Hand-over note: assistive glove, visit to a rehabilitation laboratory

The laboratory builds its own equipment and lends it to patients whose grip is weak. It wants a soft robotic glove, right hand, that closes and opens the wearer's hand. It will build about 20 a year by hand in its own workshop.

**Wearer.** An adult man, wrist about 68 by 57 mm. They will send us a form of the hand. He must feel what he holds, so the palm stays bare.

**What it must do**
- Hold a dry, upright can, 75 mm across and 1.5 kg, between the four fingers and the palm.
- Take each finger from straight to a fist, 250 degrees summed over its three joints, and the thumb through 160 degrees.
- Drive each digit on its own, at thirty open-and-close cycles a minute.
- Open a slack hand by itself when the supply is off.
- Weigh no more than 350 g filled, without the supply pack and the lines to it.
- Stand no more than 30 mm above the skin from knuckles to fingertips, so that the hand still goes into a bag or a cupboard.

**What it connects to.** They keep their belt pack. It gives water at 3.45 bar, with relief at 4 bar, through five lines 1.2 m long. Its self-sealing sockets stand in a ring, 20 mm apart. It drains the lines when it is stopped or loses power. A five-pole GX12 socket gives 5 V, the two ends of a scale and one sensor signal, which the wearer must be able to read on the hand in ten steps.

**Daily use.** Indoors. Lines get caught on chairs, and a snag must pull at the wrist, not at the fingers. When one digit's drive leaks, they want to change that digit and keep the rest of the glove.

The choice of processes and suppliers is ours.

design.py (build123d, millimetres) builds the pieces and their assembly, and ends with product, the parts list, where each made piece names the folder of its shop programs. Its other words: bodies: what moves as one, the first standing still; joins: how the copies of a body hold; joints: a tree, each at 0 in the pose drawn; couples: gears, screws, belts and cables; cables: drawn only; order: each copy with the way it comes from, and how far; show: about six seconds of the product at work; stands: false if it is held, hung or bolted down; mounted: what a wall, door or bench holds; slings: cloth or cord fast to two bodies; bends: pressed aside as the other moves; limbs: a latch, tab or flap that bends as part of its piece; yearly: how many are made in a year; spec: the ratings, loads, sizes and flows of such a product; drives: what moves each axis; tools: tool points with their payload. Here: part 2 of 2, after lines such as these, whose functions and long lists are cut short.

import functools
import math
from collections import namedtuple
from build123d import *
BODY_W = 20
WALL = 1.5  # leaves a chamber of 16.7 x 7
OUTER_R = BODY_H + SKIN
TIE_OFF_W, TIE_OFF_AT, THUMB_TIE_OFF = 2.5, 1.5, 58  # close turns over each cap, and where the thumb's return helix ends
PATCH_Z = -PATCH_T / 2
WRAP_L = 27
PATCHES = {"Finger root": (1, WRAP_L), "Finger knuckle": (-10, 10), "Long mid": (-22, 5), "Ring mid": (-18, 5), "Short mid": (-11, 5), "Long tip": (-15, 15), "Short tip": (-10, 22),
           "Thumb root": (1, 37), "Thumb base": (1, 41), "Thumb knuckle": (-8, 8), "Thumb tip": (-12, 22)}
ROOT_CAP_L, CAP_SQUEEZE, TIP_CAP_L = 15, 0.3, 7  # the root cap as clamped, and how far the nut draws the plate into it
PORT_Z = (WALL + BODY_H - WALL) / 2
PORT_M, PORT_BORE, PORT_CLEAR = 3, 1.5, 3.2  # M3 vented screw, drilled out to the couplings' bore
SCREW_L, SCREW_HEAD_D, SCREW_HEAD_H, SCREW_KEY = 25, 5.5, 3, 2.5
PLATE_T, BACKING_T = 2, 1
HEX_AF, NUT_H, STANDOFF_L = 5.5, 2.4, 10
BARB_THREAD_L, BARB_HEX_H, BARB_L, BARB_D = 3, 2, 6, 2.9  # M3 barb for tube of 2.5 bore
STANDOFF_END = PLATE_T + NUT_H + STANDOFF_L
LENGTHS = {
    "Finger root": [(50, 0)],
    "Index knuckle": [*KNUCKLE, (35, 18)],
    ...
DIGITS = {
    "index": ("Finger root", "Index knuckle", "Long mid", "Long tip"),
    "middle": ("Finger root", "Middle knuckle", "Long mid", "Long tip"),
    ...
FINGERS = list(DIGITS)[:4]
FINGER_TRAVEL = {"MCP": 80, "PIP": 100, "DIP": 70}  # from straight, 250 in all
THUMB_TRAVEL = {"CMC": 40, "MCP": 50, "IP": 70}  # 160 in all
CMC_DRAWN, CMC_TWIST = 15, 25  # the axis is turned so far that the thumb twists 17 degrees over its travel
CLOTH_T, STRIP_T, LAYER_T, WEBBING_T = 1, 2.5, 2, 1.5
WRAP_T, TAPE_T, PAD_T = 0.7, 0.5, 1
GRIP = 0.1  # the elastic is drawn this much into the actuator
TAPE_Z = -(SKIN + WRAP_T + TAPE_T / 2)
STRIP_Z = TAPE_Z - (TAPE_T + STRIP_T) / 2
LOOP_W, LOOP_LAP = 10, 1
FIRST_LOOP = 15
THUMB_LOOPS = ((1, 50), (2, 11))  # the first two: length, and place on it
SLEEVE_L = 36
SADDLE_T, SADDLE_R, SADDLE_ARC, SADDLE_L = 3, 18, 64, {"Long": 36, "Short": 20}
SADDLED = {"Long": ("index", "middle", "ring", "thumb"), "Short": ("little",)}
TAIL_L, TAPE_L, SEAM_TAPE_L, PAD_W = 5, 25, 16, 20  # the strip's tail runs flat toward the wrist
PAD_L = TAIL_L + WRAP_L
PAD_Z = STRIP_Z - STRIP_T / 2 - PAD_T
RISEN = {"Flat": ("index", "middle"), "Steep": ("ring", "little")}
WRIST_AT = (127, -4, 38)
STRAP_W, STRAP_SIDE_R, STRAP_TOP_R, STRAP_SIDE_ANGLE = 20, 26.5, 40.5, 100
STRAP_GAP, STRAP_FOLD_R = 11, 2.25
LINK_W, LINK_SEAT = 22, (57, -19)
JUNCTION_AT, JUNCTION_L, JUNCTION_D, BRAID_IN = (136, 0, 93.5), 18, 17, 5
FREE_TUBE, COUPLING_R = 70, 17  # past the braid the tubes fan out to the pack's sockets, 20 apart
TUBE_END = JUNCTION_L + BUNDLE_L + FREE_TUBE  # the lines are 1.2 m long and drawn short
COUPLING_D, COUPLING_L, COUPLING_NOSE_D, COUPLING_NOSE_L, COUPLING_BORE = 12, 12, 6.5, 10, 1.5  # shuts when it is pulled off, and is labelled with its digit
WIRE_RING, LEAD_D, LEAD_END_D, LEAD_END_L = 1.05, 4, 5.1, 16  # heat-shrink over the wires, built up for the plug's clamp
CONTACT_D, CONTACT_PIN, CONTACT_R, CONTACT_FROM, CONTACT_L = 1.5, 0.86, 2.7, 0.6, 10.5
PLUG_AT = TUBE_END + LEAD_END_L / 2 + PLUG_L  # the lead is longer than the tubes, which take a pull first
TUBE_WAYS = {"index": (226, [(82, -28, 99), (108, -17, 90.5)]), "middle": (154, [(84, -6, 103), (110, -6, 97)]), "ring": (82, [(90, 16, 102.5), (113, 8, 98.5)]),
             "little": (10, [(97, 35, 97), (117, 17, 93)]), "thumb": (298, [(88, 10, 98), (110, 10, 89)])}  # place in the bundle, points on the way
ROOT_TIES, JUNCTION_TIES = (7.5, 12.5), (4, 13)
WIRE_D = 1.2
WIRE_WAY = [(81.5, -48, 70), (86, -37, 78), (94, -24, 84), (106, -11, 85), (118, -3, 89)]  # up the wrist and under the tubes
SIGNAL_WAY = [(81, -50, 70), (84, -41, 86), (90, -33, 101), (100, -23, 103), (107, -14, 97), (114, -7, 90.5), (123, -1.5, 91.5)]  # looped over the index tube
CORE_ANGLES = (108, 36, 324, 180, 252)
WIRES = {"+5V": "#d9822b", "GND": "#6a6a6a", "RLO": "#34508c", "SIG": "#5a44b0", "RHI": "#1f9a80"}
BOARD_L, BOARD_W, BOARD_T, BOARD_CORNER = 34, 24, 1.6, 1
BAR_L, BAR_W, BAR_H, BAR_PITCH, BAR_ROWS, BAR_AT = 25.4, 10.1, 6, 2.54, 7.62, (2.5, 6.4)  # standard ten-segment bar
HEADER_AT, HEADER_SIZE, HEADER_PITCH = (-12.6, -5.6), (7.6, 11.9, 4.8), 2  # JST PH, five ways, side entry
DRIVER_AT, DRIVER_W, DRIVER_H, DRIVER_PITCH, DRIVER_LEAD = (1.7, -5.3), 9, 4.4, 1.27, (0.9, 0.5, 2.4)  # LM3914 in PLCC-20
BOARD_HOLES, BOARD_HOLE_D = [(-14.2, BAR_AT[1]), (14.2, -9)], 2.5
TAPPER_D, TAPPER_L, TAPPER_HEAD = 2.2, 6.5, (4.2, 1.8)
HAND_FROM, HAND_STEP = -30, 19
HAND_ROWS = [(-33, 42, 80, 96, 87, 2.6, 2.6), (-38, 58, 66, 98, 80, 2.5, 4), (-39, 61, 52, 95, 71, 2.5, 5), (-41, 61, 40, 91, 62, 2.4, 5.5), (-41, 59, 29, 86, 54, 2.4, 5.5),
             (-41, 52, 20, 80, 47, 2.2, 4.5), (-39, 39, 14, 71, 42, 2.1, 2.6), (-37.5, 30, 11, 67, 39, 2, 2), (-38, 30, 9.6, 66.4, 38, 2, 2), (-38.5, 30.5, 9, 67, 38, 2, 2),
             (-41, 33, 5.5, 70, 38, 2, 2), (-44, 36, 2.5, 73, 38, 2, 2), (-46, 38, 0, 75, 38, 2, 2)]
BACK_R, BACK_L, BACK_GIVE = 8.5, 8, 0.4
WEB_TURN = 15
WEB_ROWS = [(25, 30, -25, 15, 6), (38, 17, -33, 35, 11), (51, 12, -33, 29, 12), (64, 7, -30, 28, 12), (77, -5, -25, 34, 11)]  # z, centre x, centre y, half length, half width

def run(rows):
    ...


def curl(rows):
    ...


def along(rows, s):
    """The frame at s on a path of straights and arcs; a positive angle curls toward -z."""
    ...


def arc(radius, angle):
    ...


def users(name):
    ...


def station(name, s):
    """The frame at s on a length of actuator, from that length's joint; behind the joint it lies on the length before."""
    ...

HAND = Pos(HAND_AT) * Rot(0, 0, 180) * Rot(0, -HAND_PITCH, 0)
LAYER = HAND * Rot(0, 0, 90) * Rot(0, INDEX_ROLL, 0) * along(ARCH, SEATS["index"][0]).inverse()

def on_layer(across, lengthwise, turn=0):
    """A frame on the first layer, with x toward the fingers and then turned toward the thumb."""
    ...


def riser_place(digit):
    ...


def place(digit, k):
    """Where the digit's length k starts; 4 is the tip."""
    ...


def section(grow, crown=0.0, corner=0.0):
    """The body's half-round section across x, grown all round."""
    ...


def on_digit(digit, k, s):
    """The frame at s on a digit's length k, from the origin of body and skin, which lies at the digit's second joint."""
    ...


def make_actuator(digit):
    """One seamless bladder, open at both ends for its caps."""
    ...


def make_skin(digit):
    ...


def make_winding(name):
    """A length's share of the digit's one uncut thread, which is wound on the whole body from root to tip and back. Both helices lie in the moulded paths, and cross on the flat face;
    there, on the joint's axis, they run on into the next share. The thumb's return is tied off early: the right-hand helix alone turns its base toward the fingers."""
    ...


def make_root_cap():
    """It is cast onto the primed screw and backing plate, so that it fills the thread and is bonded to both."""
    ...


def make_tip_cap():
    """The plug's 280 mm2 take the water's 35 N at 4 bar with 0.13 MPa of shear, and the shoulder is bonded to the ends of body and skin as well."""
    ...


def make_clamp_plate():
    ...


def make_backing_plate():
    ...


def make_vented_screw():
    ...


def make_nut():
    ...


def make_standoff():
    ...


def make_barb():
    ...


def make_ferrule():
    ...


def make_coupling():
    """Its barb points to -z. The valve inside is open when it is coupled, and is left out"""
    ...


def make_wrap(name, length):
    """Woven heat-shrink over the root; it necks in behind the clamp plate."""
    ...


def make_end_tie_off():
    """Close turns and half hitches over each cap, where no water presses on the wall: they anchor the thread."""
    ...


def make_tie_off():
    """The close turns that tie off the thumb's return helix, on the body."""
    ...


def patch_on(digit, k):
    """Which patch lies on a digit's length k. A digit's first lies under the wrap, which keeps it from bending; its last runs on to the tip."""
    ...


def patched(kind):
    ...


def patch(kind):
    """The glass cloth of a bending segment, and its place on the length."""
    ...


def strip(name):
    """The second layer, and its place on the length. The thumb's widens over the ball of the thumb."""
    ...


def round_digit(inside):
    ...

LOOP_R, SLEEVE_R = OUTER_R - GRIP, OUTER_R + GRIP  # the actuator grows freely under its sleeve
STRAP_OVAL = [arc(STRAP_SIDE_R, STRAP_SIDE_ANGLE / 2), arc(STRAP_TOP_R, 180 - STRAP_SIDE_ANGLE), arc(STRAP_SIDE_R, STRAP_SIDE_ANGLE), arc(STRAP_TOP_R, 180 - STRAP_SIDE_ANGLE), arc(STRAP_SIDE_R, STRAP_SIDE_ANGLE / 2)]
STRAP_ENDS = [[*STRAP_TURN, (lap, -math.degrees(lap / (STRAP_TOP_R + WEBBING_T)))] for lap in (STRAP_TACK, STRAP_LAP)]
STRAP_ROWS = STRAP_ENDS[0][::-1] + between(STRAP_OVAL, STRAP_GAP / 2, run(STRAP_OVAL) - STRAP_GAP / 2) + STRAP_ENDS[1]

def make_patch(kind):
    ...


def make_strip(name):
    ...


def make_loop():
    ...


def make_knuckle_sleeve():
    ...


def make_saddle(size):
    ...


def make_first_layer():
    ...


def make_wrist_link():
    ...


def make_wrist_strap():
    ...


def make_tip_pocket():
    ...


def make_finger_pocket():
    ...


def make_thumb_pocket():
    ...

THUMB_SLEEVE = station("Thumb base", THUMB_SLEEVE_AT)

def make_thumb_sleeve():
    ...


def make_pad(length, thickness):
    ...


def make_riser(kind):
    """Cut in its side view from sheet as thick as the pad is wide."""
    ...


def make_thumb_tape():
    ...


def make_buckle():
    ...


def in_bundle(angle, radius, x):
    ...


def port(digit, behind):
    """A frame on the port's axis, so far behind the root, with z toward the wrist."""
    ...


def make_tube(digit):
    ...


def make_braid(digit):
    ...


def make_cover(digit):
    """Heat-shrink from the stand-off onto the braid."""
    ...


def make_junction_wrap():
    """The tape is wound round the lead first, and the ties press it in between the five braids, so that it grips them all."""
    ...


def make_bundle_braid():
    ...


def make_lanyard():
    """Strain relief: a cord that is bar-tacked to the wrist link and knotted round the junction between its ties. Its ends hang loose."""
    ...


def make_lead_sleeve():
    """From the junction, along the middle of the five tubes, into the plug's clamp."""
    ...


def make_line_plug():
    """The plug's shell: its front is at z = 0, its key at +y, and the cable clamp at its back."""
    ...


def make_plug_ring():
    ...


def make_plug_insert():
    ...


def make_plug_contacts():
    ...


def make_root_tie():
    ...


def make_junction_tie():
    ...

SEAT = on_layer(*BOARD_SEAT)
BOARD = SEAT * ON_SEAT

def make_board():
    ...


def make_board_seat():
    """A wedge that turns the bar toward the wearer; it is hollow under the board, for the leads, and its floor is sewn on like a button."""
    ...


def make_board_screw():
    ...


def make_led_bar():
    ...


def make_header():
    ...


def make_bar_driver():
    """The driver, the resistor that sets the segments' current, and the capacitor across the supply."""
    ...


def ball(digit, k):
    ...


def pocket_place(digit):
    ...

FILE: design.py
def make_phalanx(digit, k):
    """The wearer's bone with its flesh: from the ball of one joint to the socket of the next, or to the fingertip."""
    start, radius = ball(digit, k)
    end, small = ball(digit, k + 1) if k < 3 else ((pocket_place(digit) * Pos(19, 0, -4.6)).position, 4.5)
    reach = (end - start).length
    lean = math.asin((radius - small) / reach)
    first = (radius * math.sin(lean), radius * math.cos(lean))
    with BuildPart() as phalanx:
        if k == 1 and digit in FINGERS:  # the back of the finger, on which the saddle bears
            under = saddle_middle(digit) * Pos(0, 0, BACK_GIVE - SADDLE_T / 2 - BACK_R)
            ahead = -under.y_axis.direction
            for centre in (start, under.position - ahead * BACK_L, under.position + ahead * reach / 14):
                with BuildSketch(Plane(centre, -under.z_axis.direction, ahead)):
                    Circle(BACK_R)
            loft(ruled=True)
        with BuildSketch(Plane(start, x_dir=end - start, z_dir=(end - start).cross(Vector(0, 1, 0.1)))):
            with BuildLine():
                RadiusArc((-radius, 0), first, radius)
                if k < 3:
                    Polyline(first, (reach - 0.28 * small, small + 0.1), (reach - 0.28 * small, 0.96 * small))
                    tail = RadiusArc((reach - 0.28 * small, 0.96 * small), (reach - small, 0), -small)
                else:
                    side = Line(first, (reach + small * math.sin(lean), small * math.cos(lean)))
                    tail = RadiusArc(side @ 1, (reach + small, 0), small)
                Line(tail @ 1, (-radius, 0))
            make_face()
        revolve(axis=Axis(start, end - start))
    return phalanx.part


def make_hand():
    sections = []
    for i, (y0, y1, z0, z1, mid, n, far) in enumerate(HAND_ROWS):
        ring = [[math.copysign(abs(v) ** (2 / (far if 0 < k < 3 else n)), v) for v in (math.cos(k * math.pi / 6), math.sin(k * math.pi / 6))] for k in range(12)]
        points = [(HAND_FROM + i * HAND_STEP, (y0 + y1 + (y1 - y0) * u) / 2, mid + v * (z1 - mid if v > 0 else mid - z0)) for u, v in ring]
        sections.append(Face(Wire([Edge.make_spline(points, periodic=True, parameters=list(range(13)))])))
    with BuildPart() as hand:
        loft(sections)
        for z, x, y, a, b in WEB_ROWS:
            with BuildSketch(Plane.XY.offset(z)), Locations((x, y)):
                Ellipse(a, b, rotation=WEB_TURN)
        loft()
    return hand.part


def starts(name):
    return [place(digit, DIGITS[digit].index(name)) for digit in users(name)]


def windings(name):
    piece = make_winding(name)
    return [start * piece for start in starts(name)]


def patches(kind):
    piece = make_patch(kind)
    return [place(digit, k) * patch(kind)[1] * piece for digit, k in patched(kind)]


def strips(name):
    piece = make_strip(name)
    return [start * strip(name)[1] * piece for start in starts(name)]


def loop_stations(digit):
    """The three loops of a digit, each as (length, place on it)."""
    last = [(k, run(LENGTHS[DIGITS[digit][k]]) + LOOP_LAP - LOOP_W / 2) for k in (1, 2)]
    return [*THUMB_LOOPS, last[1]] if digit == "thumb" else [(1, FIRST_LOOP + LOOP_W / 2), *last]


def at(digit, k, s):
    return place(digit, k) * station(DIGITS[digit][k], s)


def saddle_middle(digit):
    """Under the strip, where it curls down round the first phalanx."""
    k = 2 if digit == "thumb" else 1
    ends = (0 if digit == "thumb" else FIRST_LOOP + LOOP_W / 2, run(LENGTHS[DIGITS[digit][k]]) + LOOP_LAP - LOOP_W / 2)
    near, far = [(at(digit, k, s) * Pos(0, 0, STRIP_Z - STRIP_T / 2 - SADDLE_T / 2 + GRIP)).position for s in ends]
    across = place(digit, k).y_axis.direction
    return Plane((near + far) / 2, across, (far - near).cross(across)).location


def saddle_place(digit):
    return saddle_middle(digit) * along([arc(SADDLE_R, SADDLE_ARC)], arc(SADDLE_R, SADDLE_ARC)[0] / 2).inverse()


WRIST = Pos(WRIST_AT) * Pos(0, (STRAP_TOP_R - STRAP_SIDE_R) * math.cos(math.radians(STRAP_SIDE_ANGLE / 2)) + STRAP_SIDE_R, 0) * Plane((0, 0, 0), (0, 0, 1), (0, 1, 0)).location
JUNCTION = Pos(JUNCTION_AT)
PLUG = JUNCTION * Plane((PLUG_AT, 0, 0), (0, -1, 0), (-1, 0, 0)).location
ACROSS = Plane.YZ.location
UPRIGHT = Pos(0, PAD_W / 2, 0) * Rot(90, 0, 0)
COUPLINGS = [Pos(in_bundle(TUBE_WAYS[digit][0], COUPLING_R, TUBE_END)) * ACROSS for digit in DIGITS]
FERRULES = [port(digit, STANDOFF_END + BARB_HEX_H + BARB_L / 2) for digit in DIGITS] + [spot * Pos(0, 0, -BARB_L / 2) for spot in COUPLINGS]
END_TIE_OFFS = [place(digit, k) * Pos(x, 0, 0) for k, x in ((0, TIE_OFF_AT), (4, -TIE_OFF_AT)) for digit in DIGITS]

if __name__ == "__main__":
    root_cap, tip_cap, clamp_plate, backing_plate = make_root_cap(), make_tip_cap(), make_clamp_plate(), make_backing_plate()
    screw, nut, standoff, barb = make_vented_screw(), make_nut(), make_standoff(), make_barb()
    loop, sleeve, wrap, tip_pocket, finger_pocket = make_loop(), make_knuckle_sleeve(), make_wrap("Finger root", WRAP_L), make_tip_pocket(), make_finger_pocket()
    pad, tape, root_tie, junction_tie = make_pad(PAD_L, PAD_T), make_pad(TAPE_L, TAPE_T), make_root_tie(), make_junction_tie()
    seam_tape, end_tie_off = make_pad(SEAM_TAPE_L, TAPE_T), make_end_tie_off()
    ferrule, coupling, board_screw = make_ferrule(), make_coupling(), make_board_screw()
    assembly = Compound(children=[
        LAYER * Pos(0, 0, -LAYER_T / 2) * make_first_layer(),  # First layer-1
        on_layer(*LINK_SEAT, 180) * Pos(0, 0, WEBBING_T / 2) * make_wrist_link(),  # Wrist link-1
        WRIST * along(STRAP_OVAL, STRAP_GAP / 2) * along(STRAP_ROWS, run(STRAP_ENDS[0])).inverse() * make_wrist_strap(),  # Wrist strap-1
        WRIST * Pos(0, 0, STRAP_FOLD_R - 0.7) * make_buckle(),  # Buckle-1
        place("index", 2) * make_actuator("index"),  # Index actuator-1
        place("middle", 2) * make_actuator("middle"),  # Middle actuator-1
        place("ring", 2) * make_actuator("ring"),  # Ring actuator-1
        place("little", 2) * make_actuator("little"),  # Little actuator-1
        place("thumb", 2) * make_actuator("thumb"),  # Thumb actuator-1
        place("index", 2) * make_skin("index"),  # Index skin-1
        place("middle", 2) * make_skin("middle"),  # Middle skin-1
        place("ring", 2) * make_skin("ring"),  # Ring skin-1
        place("little", 2) * make_skin("little"),  # Little skin-1
        place("thumb", 2) * make_skin("thumb"),  # Thumb skin-1
        *windings("Finger root"),  # Finger root winding
        *windings("Index knuckle"),  # Index knuckle winding
        *windings("Middle knuckle"),  # Middle knuckle winding
        *windings("Ring knuckle"),  # Ring knuckle winding
        *windings("Little knuckle"),  # Little knuckle winding
        *windings("Long mid"),  # Long mid winding
        *windings("Short mid"),  # Short mid winding
        *windings("Long tip"),  # Long tip winding
        *windings("Short tip"),  # Short tip winding
        *windings("Thumb root"),  # Thumb root winding
        *windings("Thumb base"),  # Thumb base winding
        *windings("Thumb knuckle"),  # Thumb knuckle winding
        *windings("Thumb tip"),  # Thumb tip winding
        *patches("Finger root"),  # Finger root patch
        *patches("Finger knuckle"),  # Finger knuckle patch
        *patches("Long mid"),  # Long mid patch
        *patches("Ring mid"),  # Ring mid patch
        *patches("Short mid"),  # Short mid patch
        *patches("Long tip"),  # Long tip patch
        *patches("Short tip"),  # Short tip patch
        *patches("Thumb root"),  # Thumb root patch
        *patches("Thumb base"),  # Thumb base patch
        *patches("Thumb knuckle"),  # Thumb knuckle patch
        *patches("Thumb tip"),  # Thumb tip patch
        *strips("Finger root"),  # Finger root strip
        *strips("Index knuckle"),  # Index knuckle strip
        *strips("Middle knuckle"),  # Middle knuckle strip
        *strips("Ring knuckle"),  # Ring knuckle strip
        *strips("Little knuckle"),  # Little knuckle strip
        *strips("Long tip"),  # Long tip strip
        *strips("Short tip"),  # Short tip strip
        *strips("Thumb root"),  # Thumb root strip
        *strips("Thumb base"),  # Thumb base strip
        *strips("Thumb knuckle"),  # Thumb knuckle strip
        *strips("Thumb tip"),  # Thumb tip strip
        *[place(digit, 0) * Pos(ROOT_CAP_L, 0, 0) * root_cap for digit in DIGITS],  # Root cap
        *[place(digit, 4) * tip_cap for digit in DIGITS],  # Tip cap
        *[place(digit, 0) * Pos(ROOT_CAP_L, 0, 0) * ACROSS * backing_plate for digit in DIGITS],  # Backing plate
        *[place(digit, 0) * Pos(-PLATE_T, 0, 0) * ACROSS * clamp_plate for digit in DIGITS],  # Clamp plate
        *[port(digit, -ROOT_CAP_L - BACKING_T) * Rot(180, 0, 0) * screw for digit in DIGITS],  # Vented screw
        *[port(digit, PLATE_T) * nut for digit in DIGITS],  # Nut
        *[port(digit, PLATE_T + NUT_H) * standoff for digit in DIGITS],  # Standoff
        *[port(digit, STANDOFF_END) * barb for digit in DIGITS],  # Barb
        *[place(digit, 0) * wrap for digit in FINGERS],  # Root wrap
        place("thumb", 0) * make_wrap("Thumb root", run(LENGTHS["Thumb root"]) - 0.2),  # Thumb wrap-1
        *[place("middle", 0) * Pos(x, 0, 0) * root_tie for x in ROOT_TIES],  # Root tie
        at("thumb", 1, THUMB_TIE_OFF) * make_tie_off(),  # Tie-off-1
        *[spot * end_tie_off for spot in END_TIE_OFFS],  # End tie-off
        *[place(digit, 0) * Pos(WRAP_L / 2, 0, TAPE_Z - TAPE_T / 2) * tape for digit in FINGERS],  # Root tape
        place("thumb", 0) * Pos(0, 0, TAPE_Z) * make_thumb_tape(),  # Thumb tape-1
        *[place(digit, 0) * Pos(PAD_L / 2 - TAIL_L, 0, PAD_Z) * pad for digit in FINGERS],  # Pad
        *[riser_place(digit) * UPRIGHT * make_riser("Flat") for digit in RISEN["Flat"]],  # Flat riser
        *[riser_place(digit) * UPRIGHT * make_riser("Steep") for digit in RISEN["Steep"]],  # Steep riser
        *[place(digit, 3) * strip(DIGITS[digit][3])[1] * Pos(0, 0, -STRIP_T / 2 - TAPE_T) * seam_tape for digit in FINGERS],  # Seam tape
        *[place(digit, 0) * Pos(WRAP_L + SLEEVE_L / 2, 0, 0) * round_digit(SLEEVE_R) * sleeve for digit in FINGERS],  # Knuckle sleeve
        place("thumb", 1) * THUMB_SLEEVE * make_thumb_sleeve(),  # Thumb sleeve-1
        *[at(digit, k, s) * round_digit(LOOP_R) * loop for digit in DIGITS for k, s in loop_stations(digit)],  # Loop
        *[saddle_place(digit) * make_saddle("Long") for digit in SADDLED["Long"]],  # Long saddle
        *[saddle_place(digit) * make_saddle("Short") for digit in SADDLED["Short"]],  # Short saddle
        *[pocket_place(digit) * tip_pocket for digit in DIGITS],  # Tip pocket
        *[pocket_place(digit) * Rot(180, 0, 0) * finger_pocket for digit in FINGERS],  # Finger pocket
        pocket_place("thumb") * Rot(180, 0, 0) * make_thumb_pocket(),  # Thumb pocket-1
        make_tube("index"),  # Index tube-1
        make_tube("middle"),  # Middle tube-1
        make_tube("ring"),  # Ring tube-1
        make_tube("little"),  # Little tube-1
        make_tube("thumb"),  # Thumb tube-1
        make_braid("index"),  # Index braid-1
        make_braid("middle"),  # Middle braid-1
        make_braid("ring"),  # Ring braid-1
        make_braid("little"),  # Little braid-1
        make_braid("thumb"),  # Thumb braid-1
        make_cover("index"),  # Index cover-1
        make_cover("middle"),  # Middle cover-1
        make_cover("ring"),  # Ring cover-1
        make_cover("little"),  # Little cover-1
        make_cover("thumb"),  # Thumb cover-1
        JUNCTION * make_junction_wrap(),  # Junction wrap-1
        *[JUNCTION * Pos(x, 0, 0) * Rot(50 * k, 0, 0) * junction_tie for k, x in enumerate(JUNCTION_TIES)],  # Junction tie
        JUNCTION * Pos(JUNCTION_L - 3, 0, 0) * make_bundle_braid(),  # Bundle braid-1
        make_lanyard(),  # Lanyard-1
        *[spot * coupling for spot in COUPLINGS],  # Coupling
        *[spot * ferrule for spot in FERRULES],  # Ferrule
        JUNCTION * ACROSS * make_lead_sleeve(),  # Lead sleeve-1
        PLUG * make_line_plug(),  # Line plug-1
        PLUG * make_plug_ring(),  # Plug ring-1
        PLUG * make_plug_insert(),  # Plug insert-1
        PLUG * make_plug_contacts(),  # Plug contacts-1
        SEAT * make_board_seat(),  # Board seat-1
        BOARD * make_board(),  # Indicator board-1
        *[BOARD * Pos(*hole, BOARD_T) * board_screw for hole in BOARD_HOLES],  # Board screw
        BOARD * Pos(*BAR_AT, BOARD_T) * make_led_bar(),  # LED bar-1
        BOARD * Pos(*HEADER_AT, BOARD_T) * make_header(),  # Header-1
        BOARD * Pos(*DRIVER_AT, BOARD_T) * make_bar_driver(),  # Bar driver-1
        make_hand(),  # Wearer hand-1
        make_phalanx("index", 1),  # Wearer index base-1
        make_phalanx("index", 2),  # Wearer index mid-1
        make_phalanx("index", 3),  # Wearer index tip-1
        make_phalanx("middle", 1),  # Wearer middle base-1
        make_phalanx("middle", 2),  # Wearer middle mid-1
        make_phalanx("middle", 3),  # Wearer middle tip-1
        make_phalanx("ring", 1),  # Wearer ring base-1
        make_phalanx("ring", 2),  # Wearer ring mid-1
        make_phalanx("ring", 3),  # Wearer ring tip-1
        make_phalanx("little", 1),  # Wearer little base-1
        make_phalanx("little", 2),  # Wearer little mid-1
        make_phalanx("little", 3),  # Wearer little tip-1
        make_phalanx("thumb", 1),  # Wearer thumb base-1
        make_phalanx("thumb", 2),  # Wearer thumb mid-1
        make_phalanx("thumb", 3),  # Wearer thumb tip-1
    ])


PINK, BLACK, DARK, GREY, SKIN_TONE = "#e9a99b plastic", "#17191b plastic", "#2a2d2e plastic", "#4a4b4e plastic", "#dca46e plastic"
GLASS, ARAMID = "#e8e6dc plastic", "#e3c27a plastic"
PRESSURE, MOST_PRESSURE, CYCLES_A_SECOND = 3.45, 4, 0.5
STRIP_PULL = {"straight": 10, "curled": 20}  # N in each digit's strip: the preload that opens the hand, and what it rises to
CHAMBER = section(-WALL)
# Closing. The water's push on the chamber, about the patch, is 0.137 N m at working pressure, of which the rubber takes 0.02 in a grasp and up to 0.12 at full curl.
# All 157 mm2 inside the thread thrust, with 54 N. Less the strip's pull, that stretches the extending segments by 75 %, and by 90 % at 4 bar; they are 49, 52, 52 and 47 mm long, and 35 on the thumb.
# The actuator first runs up its pocket, and then takes the strip's pull off the finger: a finger curls 205 to 230 degrees at working pressure and 230 to 250 at 4 bar, the thumb 145 and 160.
# Stopped on an object. The index grows by 37 mm, of which the pocket takes 20 and the finger 4 in a pinch or 8 in a grasp. On any digit that works in them, 14 mm at most are left, and 21 at 4 bar, against 23.5 mm
# of fingertip in the pocket. The pocket's lining holds on, so the rest goes backward: the wrist link, which only pulls, falls slack, and the first layer rides up the hand.
# Opening. Each strip is drawn back over its pad, by about 50 mm, until it has its preload on the straight digit; it is pressed down and its tail trimmed. The pad holds 45 N in shear.
# Straightening the rubber asks 4 N. The 6 N left open the three joints with 75, 48 and 39 N mm, or with 50, 32 and 26 once the strip has relaxed by a fifth; finger and filled actuator weigh on them with 26, 7 and 2.
# As the drained digit straightens, the actuator slides 18, 19.1, 8.3, 11.7 or 10.5 mm (index to thumb) up its pocket, which has room for 20, 20, 13, 13 and 17.
# Strips are drawn as stretched and trimmed, and actuators at their length as cast
TORQUE_PER_BAR = 0.1 * CHAMBER.area * (CHAMBER.center().Z - PATCH_Z) / 1000
LINKS = ("base", "mid", "tip")
GX_PLUG = "GX aviation plug GX12-5, 5 contacts, 5 mm cable, 125 V, 3 A"
PLUG_PARTS = ["Line plug-1", "Plug ring-1", "Plug insert-1", "Plug contacts-1"]


def made(name, material, finish, **more):
    return {name: {"folder": name.lower().replace(" ", "_"), "material": material, "finish": finish, **more}}


def bought(name, what, material, finish, **more):
    return {name: {"bought": what, "material": material, "finish": finish, **more}}


def m3(male, start, end):
    return {"male": male, "d": PORT_M, "pitch": 0.5, "from": [0, 0, start], "to": [0, 0, end]}


def of(digit, k, what):
    """The copy of winding, patch or strip in a digit's length k."""
    if what == "patch":
        return f"{patch_on(digit, k)} patch-{patched(patch_on(digit, k)).index((digit, k)) + 1}"
    return f"{DIGITS[digit][k]} {what}-{users(DIGITS[digit][k]).index(digit) + 1}"


def own(digit, name):
    """A digit's copy of a piece that each digit has once."""
    special = {"Root wrap": "Thumb wrap-1", "Root tape": "Thumb tape-1", "Knuckle sleeve": "Thumb sleeve-1", "Finger pocket": "Thumb pocket-1"}
    n = list(DIGITS).index(digit)
    if name in ("Saddle", "Riser"):
        return next(f"{kind} {name.lower()}-{digits.index(digit) + 1}" for kind, digits in (SADDLED if name == "Saddle" else RISEN).items() if digit in digits)
    return special[name] if digit == "thumb" and name in special else f"{digit.title()} {name}-1" if name.islower() else f"{name}-{n + 1}"


def both(digit, name):
    """A digit's two copies of a piece that it has at each end."""
    return [f"{name}-{list(DIGITS).index(digit) + 1 + end * len(DIGITS)}" for end in (0, 1)]


def strip_over(digit, k):
    """The strip that runs over a digit's joint k."""
    return of(digit, k if digit == "thumb" or k == 3 else k - 1, "strip")


def loops(digit):
    return [(f"Loop-{3 * list(DIGITS).index(digit) + i + 1}", k) for i, (k, _) in enumerate(loop_stations(digit))]


def link(digit, k):
    return f"{digit} {LINKS[k - 1]}" if k else "hand"


def xyz(vector):
    return [round(v, 3) for v in vector]


def put(copy, way, travel=30):
    return {"put": [copy], "from": xyz(way), "travel": travel}


def in_place(how, *copies):
    return [{"put": [copy], "in_place": how} for copy in copies]


def axes(digit):
    """Name, range and axis of a digit's three joints. The ranges run from the straight digit to the full curl."""
    for k, (name, travel) in enumerate((THUMB_TRAVEL if digit == "thumb" else FINGER_TRAVEL).items(), 1):
        drawn = CMC_DRAWN if name == "CMC" else curl(LENGTHS[DIGITS[digit][k]])
        frame = place(digit, k) * Pos(0, 0, PATCH_Z) * Rot(0, 0, CMC_TWIST * (name == "CMC"))
        yield k, f"{digit} {name}", [-drawn, travel - drawn], frame


def beyond(digit, k, way):
    """The box that holds body and skin behind (-1) or ahead of (1) the digit's joint k."""
    x, far = (on_digit(digit, k, 0) * Pos(0, 0, OUTER_R)).position.X, 4 * BODY_W
    return [xyz((min(x, x + way * far), -far, -far)), xyz((max(x, x + way * far), far, far))]


def follows(follower, drive, part, other, ratio=1):
    return {"follows": follower, "drive": drive, "ratio": ratio, "between": [part, other]}


def cable(colour, points):
    """A wire on the back of the hand, which passes smoothly through its points."""
    points = [Vector(point) for point in points]
    legs = [(b - a).normalized() for a, b in zip(points, points[1:])]
    ways = [(a + b).normalized() for a, b in zip(legs[:1] + legs, legs + legs[-1:])]
    return {"d": WIRE_D, "finish": f"{colour} plastic", "through": [["hand", xyz(point), xyz(way)] for point, way in zip(points, ways)]}


def core(i):
    """The five wires lie in the lead's sleeve, pass the line plug's clamp, and are soldered to its contacts."""
    way = [(WIRE_RING, -4), (WIRE_RING, 4), (WIRE_RING, PLUG_AT - 2 * CONTACT_L), (CONTACT_R - CONTACT_D / 2, PLUG_AT - CONTACT_FROM - CONTACT_L)]
    return [in_bundle(CORE_ANGLES[i], radius, x) for radius, x in way]


def indicator_wire(i, name):
    pin = BOARD * Pos(HEADER_AT[0] - HEADER_SIZE[0] / 2, HEADER_AT[1] + (i - 2) * HEADER_PITCH, BOARD_T + HEADER_SIZE[2] / 2)
    beside = core(i)[0] - in_bundle(0, 0, -4)
    way = SIGNAL_WAY if name == "SIG" else [Vector(point) + beside + Vector((i - 2) * WIRE_D, 0, 0) * (k < 3) for k, point in enumerate(WIRE_WAY)]
    return cable(WIRES[name], [*((pin * Pos(x, 0, 0)).position for x in (4, -2)), *way, *core(i)])


pieces = {
    **made("Root cap", "silicone", PINK), **made("Tip cap", "silicone", PINK),
    **made("Clamp plate", "acrylic", "clear"), **made("Backing plate", "stainless steel 316", "stainless steel"),
    **made("First layer", "fabric", BLACK), **made("Wrist link", "fabric", BLACK), **made("Wrist strap", "fabric", DARK),
    **made("Loop", "fabric", DARK), **made("Knuckle sleeve", "fabric", BLACK), **made("Thumb sleeve", "fabric", BLACK),
    **made("Long saddle", "fabric", BLACK), **made("Short saddle", "fabric", BLACK),
    **made("Flat riser", "foam", BLACK), **made("Steep riser", "foam", BLACK),
    **made("Tip pocket", "fabric", BLACK), **made("Finger pocket", "fabric", BLACK), **made("Thumb pocket", "fabric", BLACK),
    **made("Board seat", "PA12", BLACK), **made("Indicator board", "FR4", BLACK),
    "Board screw": {"bought": f"TAPPING {TAPPER_D}x{TAPPER_L}", "finish": "blackened steel"},
    **bought("Vented screw", "vented socket screw M3x25, A4, drilled out to 1.5", "stainless steel 316", "stainless steel", threads=[m3(True, 0, -SCREW_L)]),
    **bought("Nut", "hex nut M3, A4", "stainless steel 316", "stainless steel", threads=[m3(False, 0, NUT_H)]),
    **bought("Standoff", "hexagon standoff M3 x 10, female-female, 5.5 across flats, brass", "brass C360", "brass", threads=[m3(False, end, STANDOFF_L / 2) for end in (0, STANDOFF_L)]),
    **bought("Barb", "barb fitting M3 for tube 4 x 2.5, stainless, 10 bar, drilled out to 1.5", "stainless steel 303", "stainless steel", threads=[m3(True, 0, -BARB_THREAD_L)]),
    **bought("Root wrap", "woven heat-shrink sleeve 25 mm", "fabric", GREY), **bought("Thumb wrap", "woven heat-shrink sleeve 25 mm, long", "fabric", GREY),
    **bought("Junction wrap", "adhesive rubber tape", "rubber", GREY), **bought("Bundle braid", "braided polyester sleeving 13 mm, hot-cut", "fabric", DARK),
    **bought("Root tie", "cable tie 2.5 x 100, nylon, 80 N", "PA6", BLACK, flexible=True), **bought("Junction tie", "cable tie 2.5 x 100, nylon, 80 N, grey", "PA6", GREY, flexible=True),
    **bought("Tie-off", "aramid thread 0.3 mm, close wound", "fabric", ARAMID), **bought("End tie-off", "aramid thread 0.3 mm, close wound and hitched", "fabric", ARAMID),
    **bought("Root tape", "hook tape 20 mm, thin", "fabric", BLACK), **bought("Thumb tape", "hook tape 20 mm, thin, long", "fabric", BLACK),
    **bought("Pad", "hook tape 20 mm", "fabric", BLACK), **bought("Seam tape", "neoprene seam tape 20 mm", "fabric", BLACK),
    **bought("Lanyard", "braided polyester cord 1.5 mm, 500 N", "fabric", BLACK),
    **bought("Ferrule", "crimp ferrule for 4 mm tube, stainless", "stainless steel 304", "stainless steel"),
    **bought("Coupling", "self-sealing quick coupling plug with barb for tube 4 x 2.5, 7 bar", "acetal (POM)", "#d8d8d2 plastic"),
    **bought("Buckle", "rectangular loop for 20 mm webbing", "acetal (POM)", BLACK),
    **bought("Line plug", GX_PLUG, "zinc alloy, nickel plated", "nickel", grams=7.9), **bought("Plug insert", GX_PLUG, "phenolic", BLACK, grams=0.6),
    **bought("Plug ring", GX_PLUG, "zinc alloy, nickel plated", "nickel", grams=3.6), **bought("Plug contacts", GX_PLUG, "brass, silver plated", "brass", grams=0.51),
    **bought("Lead sleeve", "polyolefin heat-shrink 6 mm", "LDPE", BLACK, flexible=True),
    **bought("LED bar", "ten-segment LED bar HDSP-4830, red, 10 mA", "PC", "#b9b9b6 plastic", inside="#f08a86 plastic"),
    **bought("Header", "JST PH header S5B-PH-K with its plug, keyed", "PA6", BLACK),
    **bought("Bar driver", "bar driver LM3914V, PLCC-20, with 1.2 kilohm resistor 1206 and 2.2 uF tantalum capacitor, size A", "phenolic", BLACK, grams=0.8),
    **bought("Wearer hand", "the wearer's hand and forearm", "silicone", SKIN_TONE, prop=True),
}
for name in LENGTHS:
    pieces |= bought(f"{name} winding", f"aramid thread 0.3 mm, the share on the {name.lower()}", "fabric", ARAMID)
    if not name.endswith(" mid"):
        pieces |= made(f"{name} strip", "fabric", BLACK)
for kind in PATCHES:
    pieces |= made(f"{kind} patch", "fabric", GLASS)
for digit in DIGITS:
    for what in ("actuator", "skin"):  # they bend as a hose does
        pieces |= made(f"{digit.title()} {what}", "silicone", PINK, flexible=True)
    pieces |= bought(f"{digit.title()} tube", f"polyurethane tube 4 x 2.5, 10 bar, {digit} line", "TPU", "#c8ccd0 plastic", flexible=True)
    pieces |= bought(f"{digit.title()} braid", f"braided polyester sleeving 5 mm, {digit} line", "fabric", "#55564f plastic")
    pieces |= bought(f"{digit.title()} cover", f"polyolefin heat-shrink 8 mm, {digit} line", "LDPE", "#3a3b3d plastic", flexible=True)
    for what in LINKS:
        pieces |= bought(f"Wearer {digit} {what}", f"the wearer's {digit}, {what} bone", "silicone", SKIN_TONE, prop=True)

bodies, joints, limbs, couples, drives, slings, bends, flows = {"hand": []}, [], [], [], [], [], [], []
HOOKED = "sew"
joins = [["Wrist link-1", "First layer-1", "sew"], ["Wrist link-1", "Wrist strap-1", "sew"],
         ["Board seat-1", "First layer-1", "sew"], ["LED bar-1", "Indicator board-1", "solder"], ["Header-1", "Indicator board-1", "solder"], ["Bar driver-1", "Indicator board-1", "solder"],
         ["Junction wrap-1", "Bundle braid-1", "press"], ["Junction wrap-1", "Lead sleeve-1", "press"],
         ["Lanyard-1", "Junction wrap-1", "tie"], ["Lanyard-1", "Wrist link-1", "sew"],
         ["Tie-off-1", own("thumb", "actuator"), "tie"],
         ["Lead sleeve-1", "Line plug-1", "press"],  # squeezed by the plug's own two-screw clamp
         [of("thumb", 0, "strip"), "First layer-1", HOOKED], *[[of("thumb", k, "strip"), of("thumb", k - 1, "strip"), "sew"] for k in (1, 2, 3)],
         *[[f"Junction tie-{n}", "Junction wrap-1", "clamp"] for n in (1, 2)], *[[f"Root tie-{n}", own("middle", "Root wrap"), "clamp"] for n in (1, 2)]]
order = [{"put": ["First layer-1"]}, put("Wrist link-1", on_layer(*LINK_SEAT).z_axis.direction, 20), put("Board seat-1", SEAT.z_axis.direction)]

for digit in DIGITS:
    finger, ahead, up = digit != "thumb", place(digit, 0).x_axis.direction, place(digit, 0).z_axis.direction
    body, skin, under_wrap = own(digit, "actuator"), own(digit, "skin"), [of(digit, 0, "patch"), both(digit, "End tie-off")[0]]
    bladder, body_end, skin_root, skin_end = (f"{digit} {part}" for part in ("bladder", "actuator end", "skin root", "skin end"))
    for k, name, span, frame in axes(digit):
        bodies[link(digit, k)] = [*([] if finger and k == 1 else [strip_over(digit, k)]), *(c for c, on in loops(digit) if on == k), f"Wearer {link(digit, k)}-1"]
        drives.append({"joint": name, "by": [own(digit, "Root cap"), skin, skin_end, own(digit, "Tip pocket")][k - 1:k + 1], "rated": round(PRESSURE * TORQUE_PER_BAR, 3), "peak": round(MOST_PRESSURE * TORQUE_PER_BAR, 3),
                       "speed": 2 * CYCLES_A_SECOND * (span[1] - span[0]), **({"with": drives[-1]["joint"]} if k > 1 else {})})
        hinge = {"at": xyz(frame.position), "axis": xyz(frame.y_axis.direction), "range": span}
        joints.append({"name": name, "type": "hinge", "on": link(digit, k - 1), "moves": link(digit, k), **hinge, "flexes": skin if k == 1 else skin_end})
        slings.append([strip_over(digit, k), link(digit, k - 1), link(digit, k)])
        if k == 1:
            joints.append({"name": f"{bladder} bend", "type": "hinge", "on": "hand", "moves": bladder, **hinge, "flexes": body})
            limbs.append({"name": skin_root, "of": skin, "box": beyond(digit, k, -1), **hinge, "range": [-span[1], -span[0]], "with": under_wrap})
            couples += [follows(f"{bladder} bend", name, body, skin), follows(skin_root, name, of(digit, 0, "patch"), of(digit, 0, "winding"), -1)]
        if k == 2:
            limbs += [{"name": skin_end, "of": skin, "box": beyond(digit, k, 1), **hinge, "with": [of(digit, 3, "patch")]},
                      {"name": body_end, "of": body, "box": beyond(digit, k, 1), **hinge, "with": [*(of(digit, n, "winding") for n in (2, 3)), both(digit, "End tie-off")[1], own(digit, "Tip cap")]}]
            couples += [follows(body_end, name, of(digit, 2, "winding"), loops(digit)[2][0]), follows(skin_end, body_end, of(digit, 3, "patch"), of(digit, 3, "winding"))]
    bodies[bladder] = [body, *(of(digit, k, "winding") for k in (1, 2, 3)), both(digit, "End tie-off")[1], own(digit, "Tip cap")]
    bodies[link(digit, 1)] += [skin, *under_wrap, *(of(digit, k, "patch") for k in (1, 2, 3)), own(digit, "Saddle" if finger else "Knuckle sleeve")]
    bodies[link(digit, 3)] += [own(digit, name) for name in ("Tip pocket", "Finger pocket")]
    slings += [[of(digit, 2, "patch"), link(digit, 1), body_end], [own(digit, "Tip pocket"), body_end, link(digit, 3)]]
    bends += [[own(digit, "Tip cap"), strip_over(digit, 3)], [own(digit, "Finger pocket"), f"Wearer {link(digit, 2)}-1"]]
    # A patch is stuck on with uncured silicone, the thread is wound over it, and the skin is cast over both.
    joins += [[of(digit, k, "patch"), skin, "overmould"] for k in range(4)] + [[both(digit, "End tie-off")[0], of(digit, 0, "patch"), "tie"], [of(digit, 2, "winding"), of(digit, 2, "patch"), "tie"]]
    joins += [[copy, body, "tie"] for copy in (*(of(digit, k, "winding") for k in range(4)), both(digit, "End tie-off")[1])]
    joins += [[own(digit, name), body, "glue"] for name in ("Root cap", "Tip cap")]  # with uncured silicone
    joins += [[own(digit, "Root cap"), own(digit, name), "overmould"] for name in ("Vented screw", "Backing plate")]
    joins += [[own(digit, "Standoff"), own(digit, name), "glue"] for name in ("Vented screw", "Barb")]  # anaerobic thread sealant, which seals and locks
    joins += [[copy, strip_over(digit, k), "sew"] for k, (copy, _) in enumerate(loops(digit), 1)] + [[copy, skin, "clamp" if finger else "press"] for copy, k in loops(digit) if k == 1]
    joins += [[own(digit, "Saddle"), strip_over(digit, k - finger), "sew"] for k in (2, 3)] + [[own(digit, "Saddle"), copy, "sew"] for copy, _ in (loops(digit)[:2] if finger else loops(digit)[2:])]
    joins.append([own(digit, "Saddle"), f"Wearer {link(digit, 2 - finger)}-1", "rests"])
    joins += [[own(digit, "Knuckle sleeve"), strip_over(digit, 1), "sew"],
              [own(digit, "Tip pocket"), of(digit, 3, "strip"), "sew"], [own(digit, "Tip pocket"), own(digit, "Tip cap"), "clamp"], [own(digit, "Finger pocket"), own(digit, "Tip pocket"), "sew"],
              [own(digit, "tube"), own(digit, "Barb"), "press"], [own(digit, "tube"), own(digit, "Coupling"), "press"], *([copy, own(digit, "tube"), "crimp"] for copy in both(digit, "Ferrule")),
              [own(digit, "cover"), own(digit, "braid"), "press"], [own(digit, "braid"), own(digit, "tube"), "press"], ["Junction wrap-1", own(digit, "braid"), "glue"],
              [own(digit, "Root tape"), own(digit, "Root wrap"), "sew"], [own(digit, "Root tape"), of(digit, 0, "strip"), HOOKED]]
    if finger:
        bodies[link(digit, 2)].append(own(digit, "Seam tape"))
        slings += [[own(digit, "Knuckle sleeve"), skin_root, link(digit, 1)], [of(digit, 1, "patch"), "hand", link(digit, 1)]]
        joins.append([of(digit, 0, "winding"), of(digit, 1, "patch"), "tie"])
        joins += [[own(digit, "Riser"), "First layer-1", "sew"], [own(digit, "Pad"), own(digit, "Riser"), "sew"], [own(digit, "Pad"), of(digit, 0, "strip"), HOOKED],
                  *([own(digit, "Seam tape"), copy, "sew"] for copy in (strip_over(digit, 2), strip_over(digit, 3), loops(digit)[2][0]))]
    flows.append({"of": "water", "bar": MOST_PRESSURE, "in": xyz(in_bundle(TUBE_WAYS[digit][0], COUPLING_R, TUBE_END + COUPLING_L + COUPLING_NOSE_L - 2)),
                  "out": xyz((place(digit, 4) * Pos(-TIP_CAP_L - 2, 0, PORT_Z)).position), "bore": PORT_BORE})
    steps = [{"put": [body]}, *(put(of(digit, k, "patch"), -at(digit, k, sum(PATCHES[patch_on(digit, k)]) / 2).z_axis.direction, 5) for k in range(4))]
    steps += in_place("wound", *(of(digit, k, "winding") for k in range(4)), *both(digit, "End tie-off"), *([] if finger else ["Tie-off-1"])) + in_place("poured", skin)
    # The inlet is bonded in unclamped. When it has cured, a long key through the open tip holds the screw while the nut is drawn, and the tip is capped last.
    # The chamber has one way in: it is emptied of air by suction before it is filled.
    inlet = [{"put": [own(digit, "Vented screw")]}, *(put(own(digit, name), -ahead) for name in ("Backing plate", "Root cap"))]
    steps += [{"group": f"{digit} inlet", "steps": inlet}, put(f"@{digit} inlet", -ahead), *(put(own(digit, name), -ahead) for name in ("Clamp plate", "Nut", "Standoff", "Barb")),
              put(own(digit, "Tip cap"), place(digit, 4).x_axis.direction, 20), *in_place("threaded", own(digit, "Root wrap"))]
    if finger:
        order += [put(own(digit, name), up) for name in ("Riser", "Pad")]
    order += [put(of(digit, 0, "strip"), up), put(own(digit, "Root tape"), up), *(put(strip_over(digit, k), place(digit, k + 1 - finger).z_axis.direction) for k in range(1 + finger, 4))]
    if finger:
        order.append(put(own(digit, "Seam tape"), -place(digit, 3).z_axis.direction, 10))
    order += [{"group": f"{digit} actuator", "steps": steps}, put(f"@{digit} actuator", at(digit, 2, -LOOP_W).z_axis.direction, 40)]
    order += in_place("wound", own(digit, "Knuckle sleeve"), *(c for c, _ in loops(digit)))
    order += [put(own(digit, name), place(digit, 4).x_axis.direction, 50) for name in ("Finger pocket", "Tip pocket")]
    order.append(put(own(digit, "Saddle"), -saddle_place(digit).z_axis.direction, 10))
bodies["thumb bladder"].append("Tie-off-1")
bodies["thumb mid"].append(own("thumb", "Saddle"))
for digit in DIGITS:
    near, far = [{"put": [copy], "along": own(digit, "tube")} for copy in both(digit, "Ferrule")]
    order += [*in_place("threaded", own(digit, "tube")), near, *in_place("threaded", own(digit, "braid"), own(digit, "cover")), far]
order += [*in_place("tied", "Root tie-1", "Root tie-2"), *in_place("threaded", "Lead sleeve-1", "Bundle braid-1"), *in_place("wound", "Junction wrap-1"),
          *in_place("tied", "Junction tie-1", "Junction tie-2", "Lanyard-1"),
          *(put(own(digit, "Coupling"), (1, 0, 0), 15) for digit in DIGITS), {"put": PLUG_PARTS, "from": [1, 0, 0], "travel": 15},
          {"group": "indicator", "steps": [{"put": ["Indicator board-1"]}, put("Bar driver-1", BOARD.z_axis.direction, 10), put("LED bar-1", BOARD.z_axis.direction, 10), put("Header-1", BOARD.z_axis.direction, 10)]}, put("@indicator", BOARD.z_axis.direction),
          {"put": ["Board screw-1", "Board screw-2"], "from": xyz(BOARD.z_axis.direction), "travel": 15}]
order += [put(f"Wearer {link(digit, k)}-1", -place(digit, 4).x_axis.direction - place(digit, 4).z_axis.direction * (0.4 if k == 3 else 3), 40) for digit in DIGITS for k in (3, 2, 1)]
order += [put("Wearer hand-1", (0.3, 0.3, -1), 100), *in_place("wound", "Wrist strap-1"), put("Buckle-1", (0, 1, 0))]


def pose(**shares):
    """One pressure moves all three joints of a digit: each goes the same share of its way to the full curl (1) or to the straight digit (-1)."""
    return {name: round(abs(share) * span[share > 0], 1) for digit, share in shares.items() for _, name, span, _ in axes(digit)}


OPEN = pose(**dict.fromkeys(DIGITS, -0.8))
OPPOSE = OPEN | pose(thumb=0.5)
PINCH = pose(index=0.11, middle=0.12, ring=0, little=0, thumb=0.09)
GRASP = pose(index=0.22, middle=0.3, ring=0.48, little=0.48, thumb=0.02)
AT_REST = pose(**dict.fromkeys(DIGITS, 0))

product = {
    "name": "Soft robotic glove, right hand",
    "yearly": 20,  # a laboratory's output
    "pieces": pieces,
    "bodies": bodies,
    "joins": joins,
    "joints": joints,
    "limbs": limbs,
    "couples": couples,
    "slings": slings,  # the cloth that crosses each joint: strip, patch, sleeve and tip pocket
    "bends": [[f"Wearer {link(digit, k + 1)}-1", f"Wearer {link(digit, k)}-1"] for digit in DIGITS for k in (1, 2)]  # the wearer's flesh gives at the creases and under the cloth
    + [[f"Wearer {digit} base-1", "First layer-1"] for digit in FINGERS] + bends,
    "drives": drives,  # five water lines: the three bending segments of a digit share one chamber, as through a differential; water closes the hand and the strips open it
    # At a friction of 1 on the pockets' grip cloth and 0.255 on the palm, four fingers hold 15.6 N, without the thumb. The weight acts along the joints' axes, so the tool point is the middle of the grasp and loads no drive
    "tools": [{"on": "First layer-1", "at": [-45, 0, 55], "payload_kg": 1.5}],
    # Supply, all from the belt pack, which is left out: water at 3.45 bar in five tubes, each with its fill and drain valve and pressure sensor in the pack, behind a relief valve at 4 bar.
    # Through the line plug: 5 V, 0.12 A for the indicator (+5V, GND), fused at 0.5 A in the pack; its signal (SIG) and the two ends of its scale (RLO, RHI), 3.3 V at most.
    # Switches on the pack work the digits, and no conductor touches the wearer. The pack's stop switch cuts the pump and opens the drains
    "cables": [indicator_wire(i, name) for i, name in enumerate(WIRES)],
    "order": order,
    "show": [{"move": OPEN, "seconds": 0.8}, {"move": OPPOSE, "seconds": 0.9}, {"move": PINCH, "seconds": 1}, {"light": True, "seconds": 0.3},
             {"move": OPEN, "seconds": 1}, {"move": GRASP, "seconds": 1.3}, {"move": AT_REST, "seconds": 0.8}],
    "stands": False,
    "mounted": ["First layer-1", "Wrist strap-1"],  # worn on the hand, not bolted down
    "spec": {"grams": 285, "volts": 5, "flows": flows,
             "loads": [{"on": of(digit, 0, "strip"), "newtons": STRIP_PULL["curled"], "way": xyz(place(digit, 1).x_axis.direction)} for digit in DIGITS]
             + [{"on": "Wrist link-1", "newtons": len(DIGITS) * STRIP_PULL["straight"], "way": xyz(HAND.x_axis.direction)}]},
}
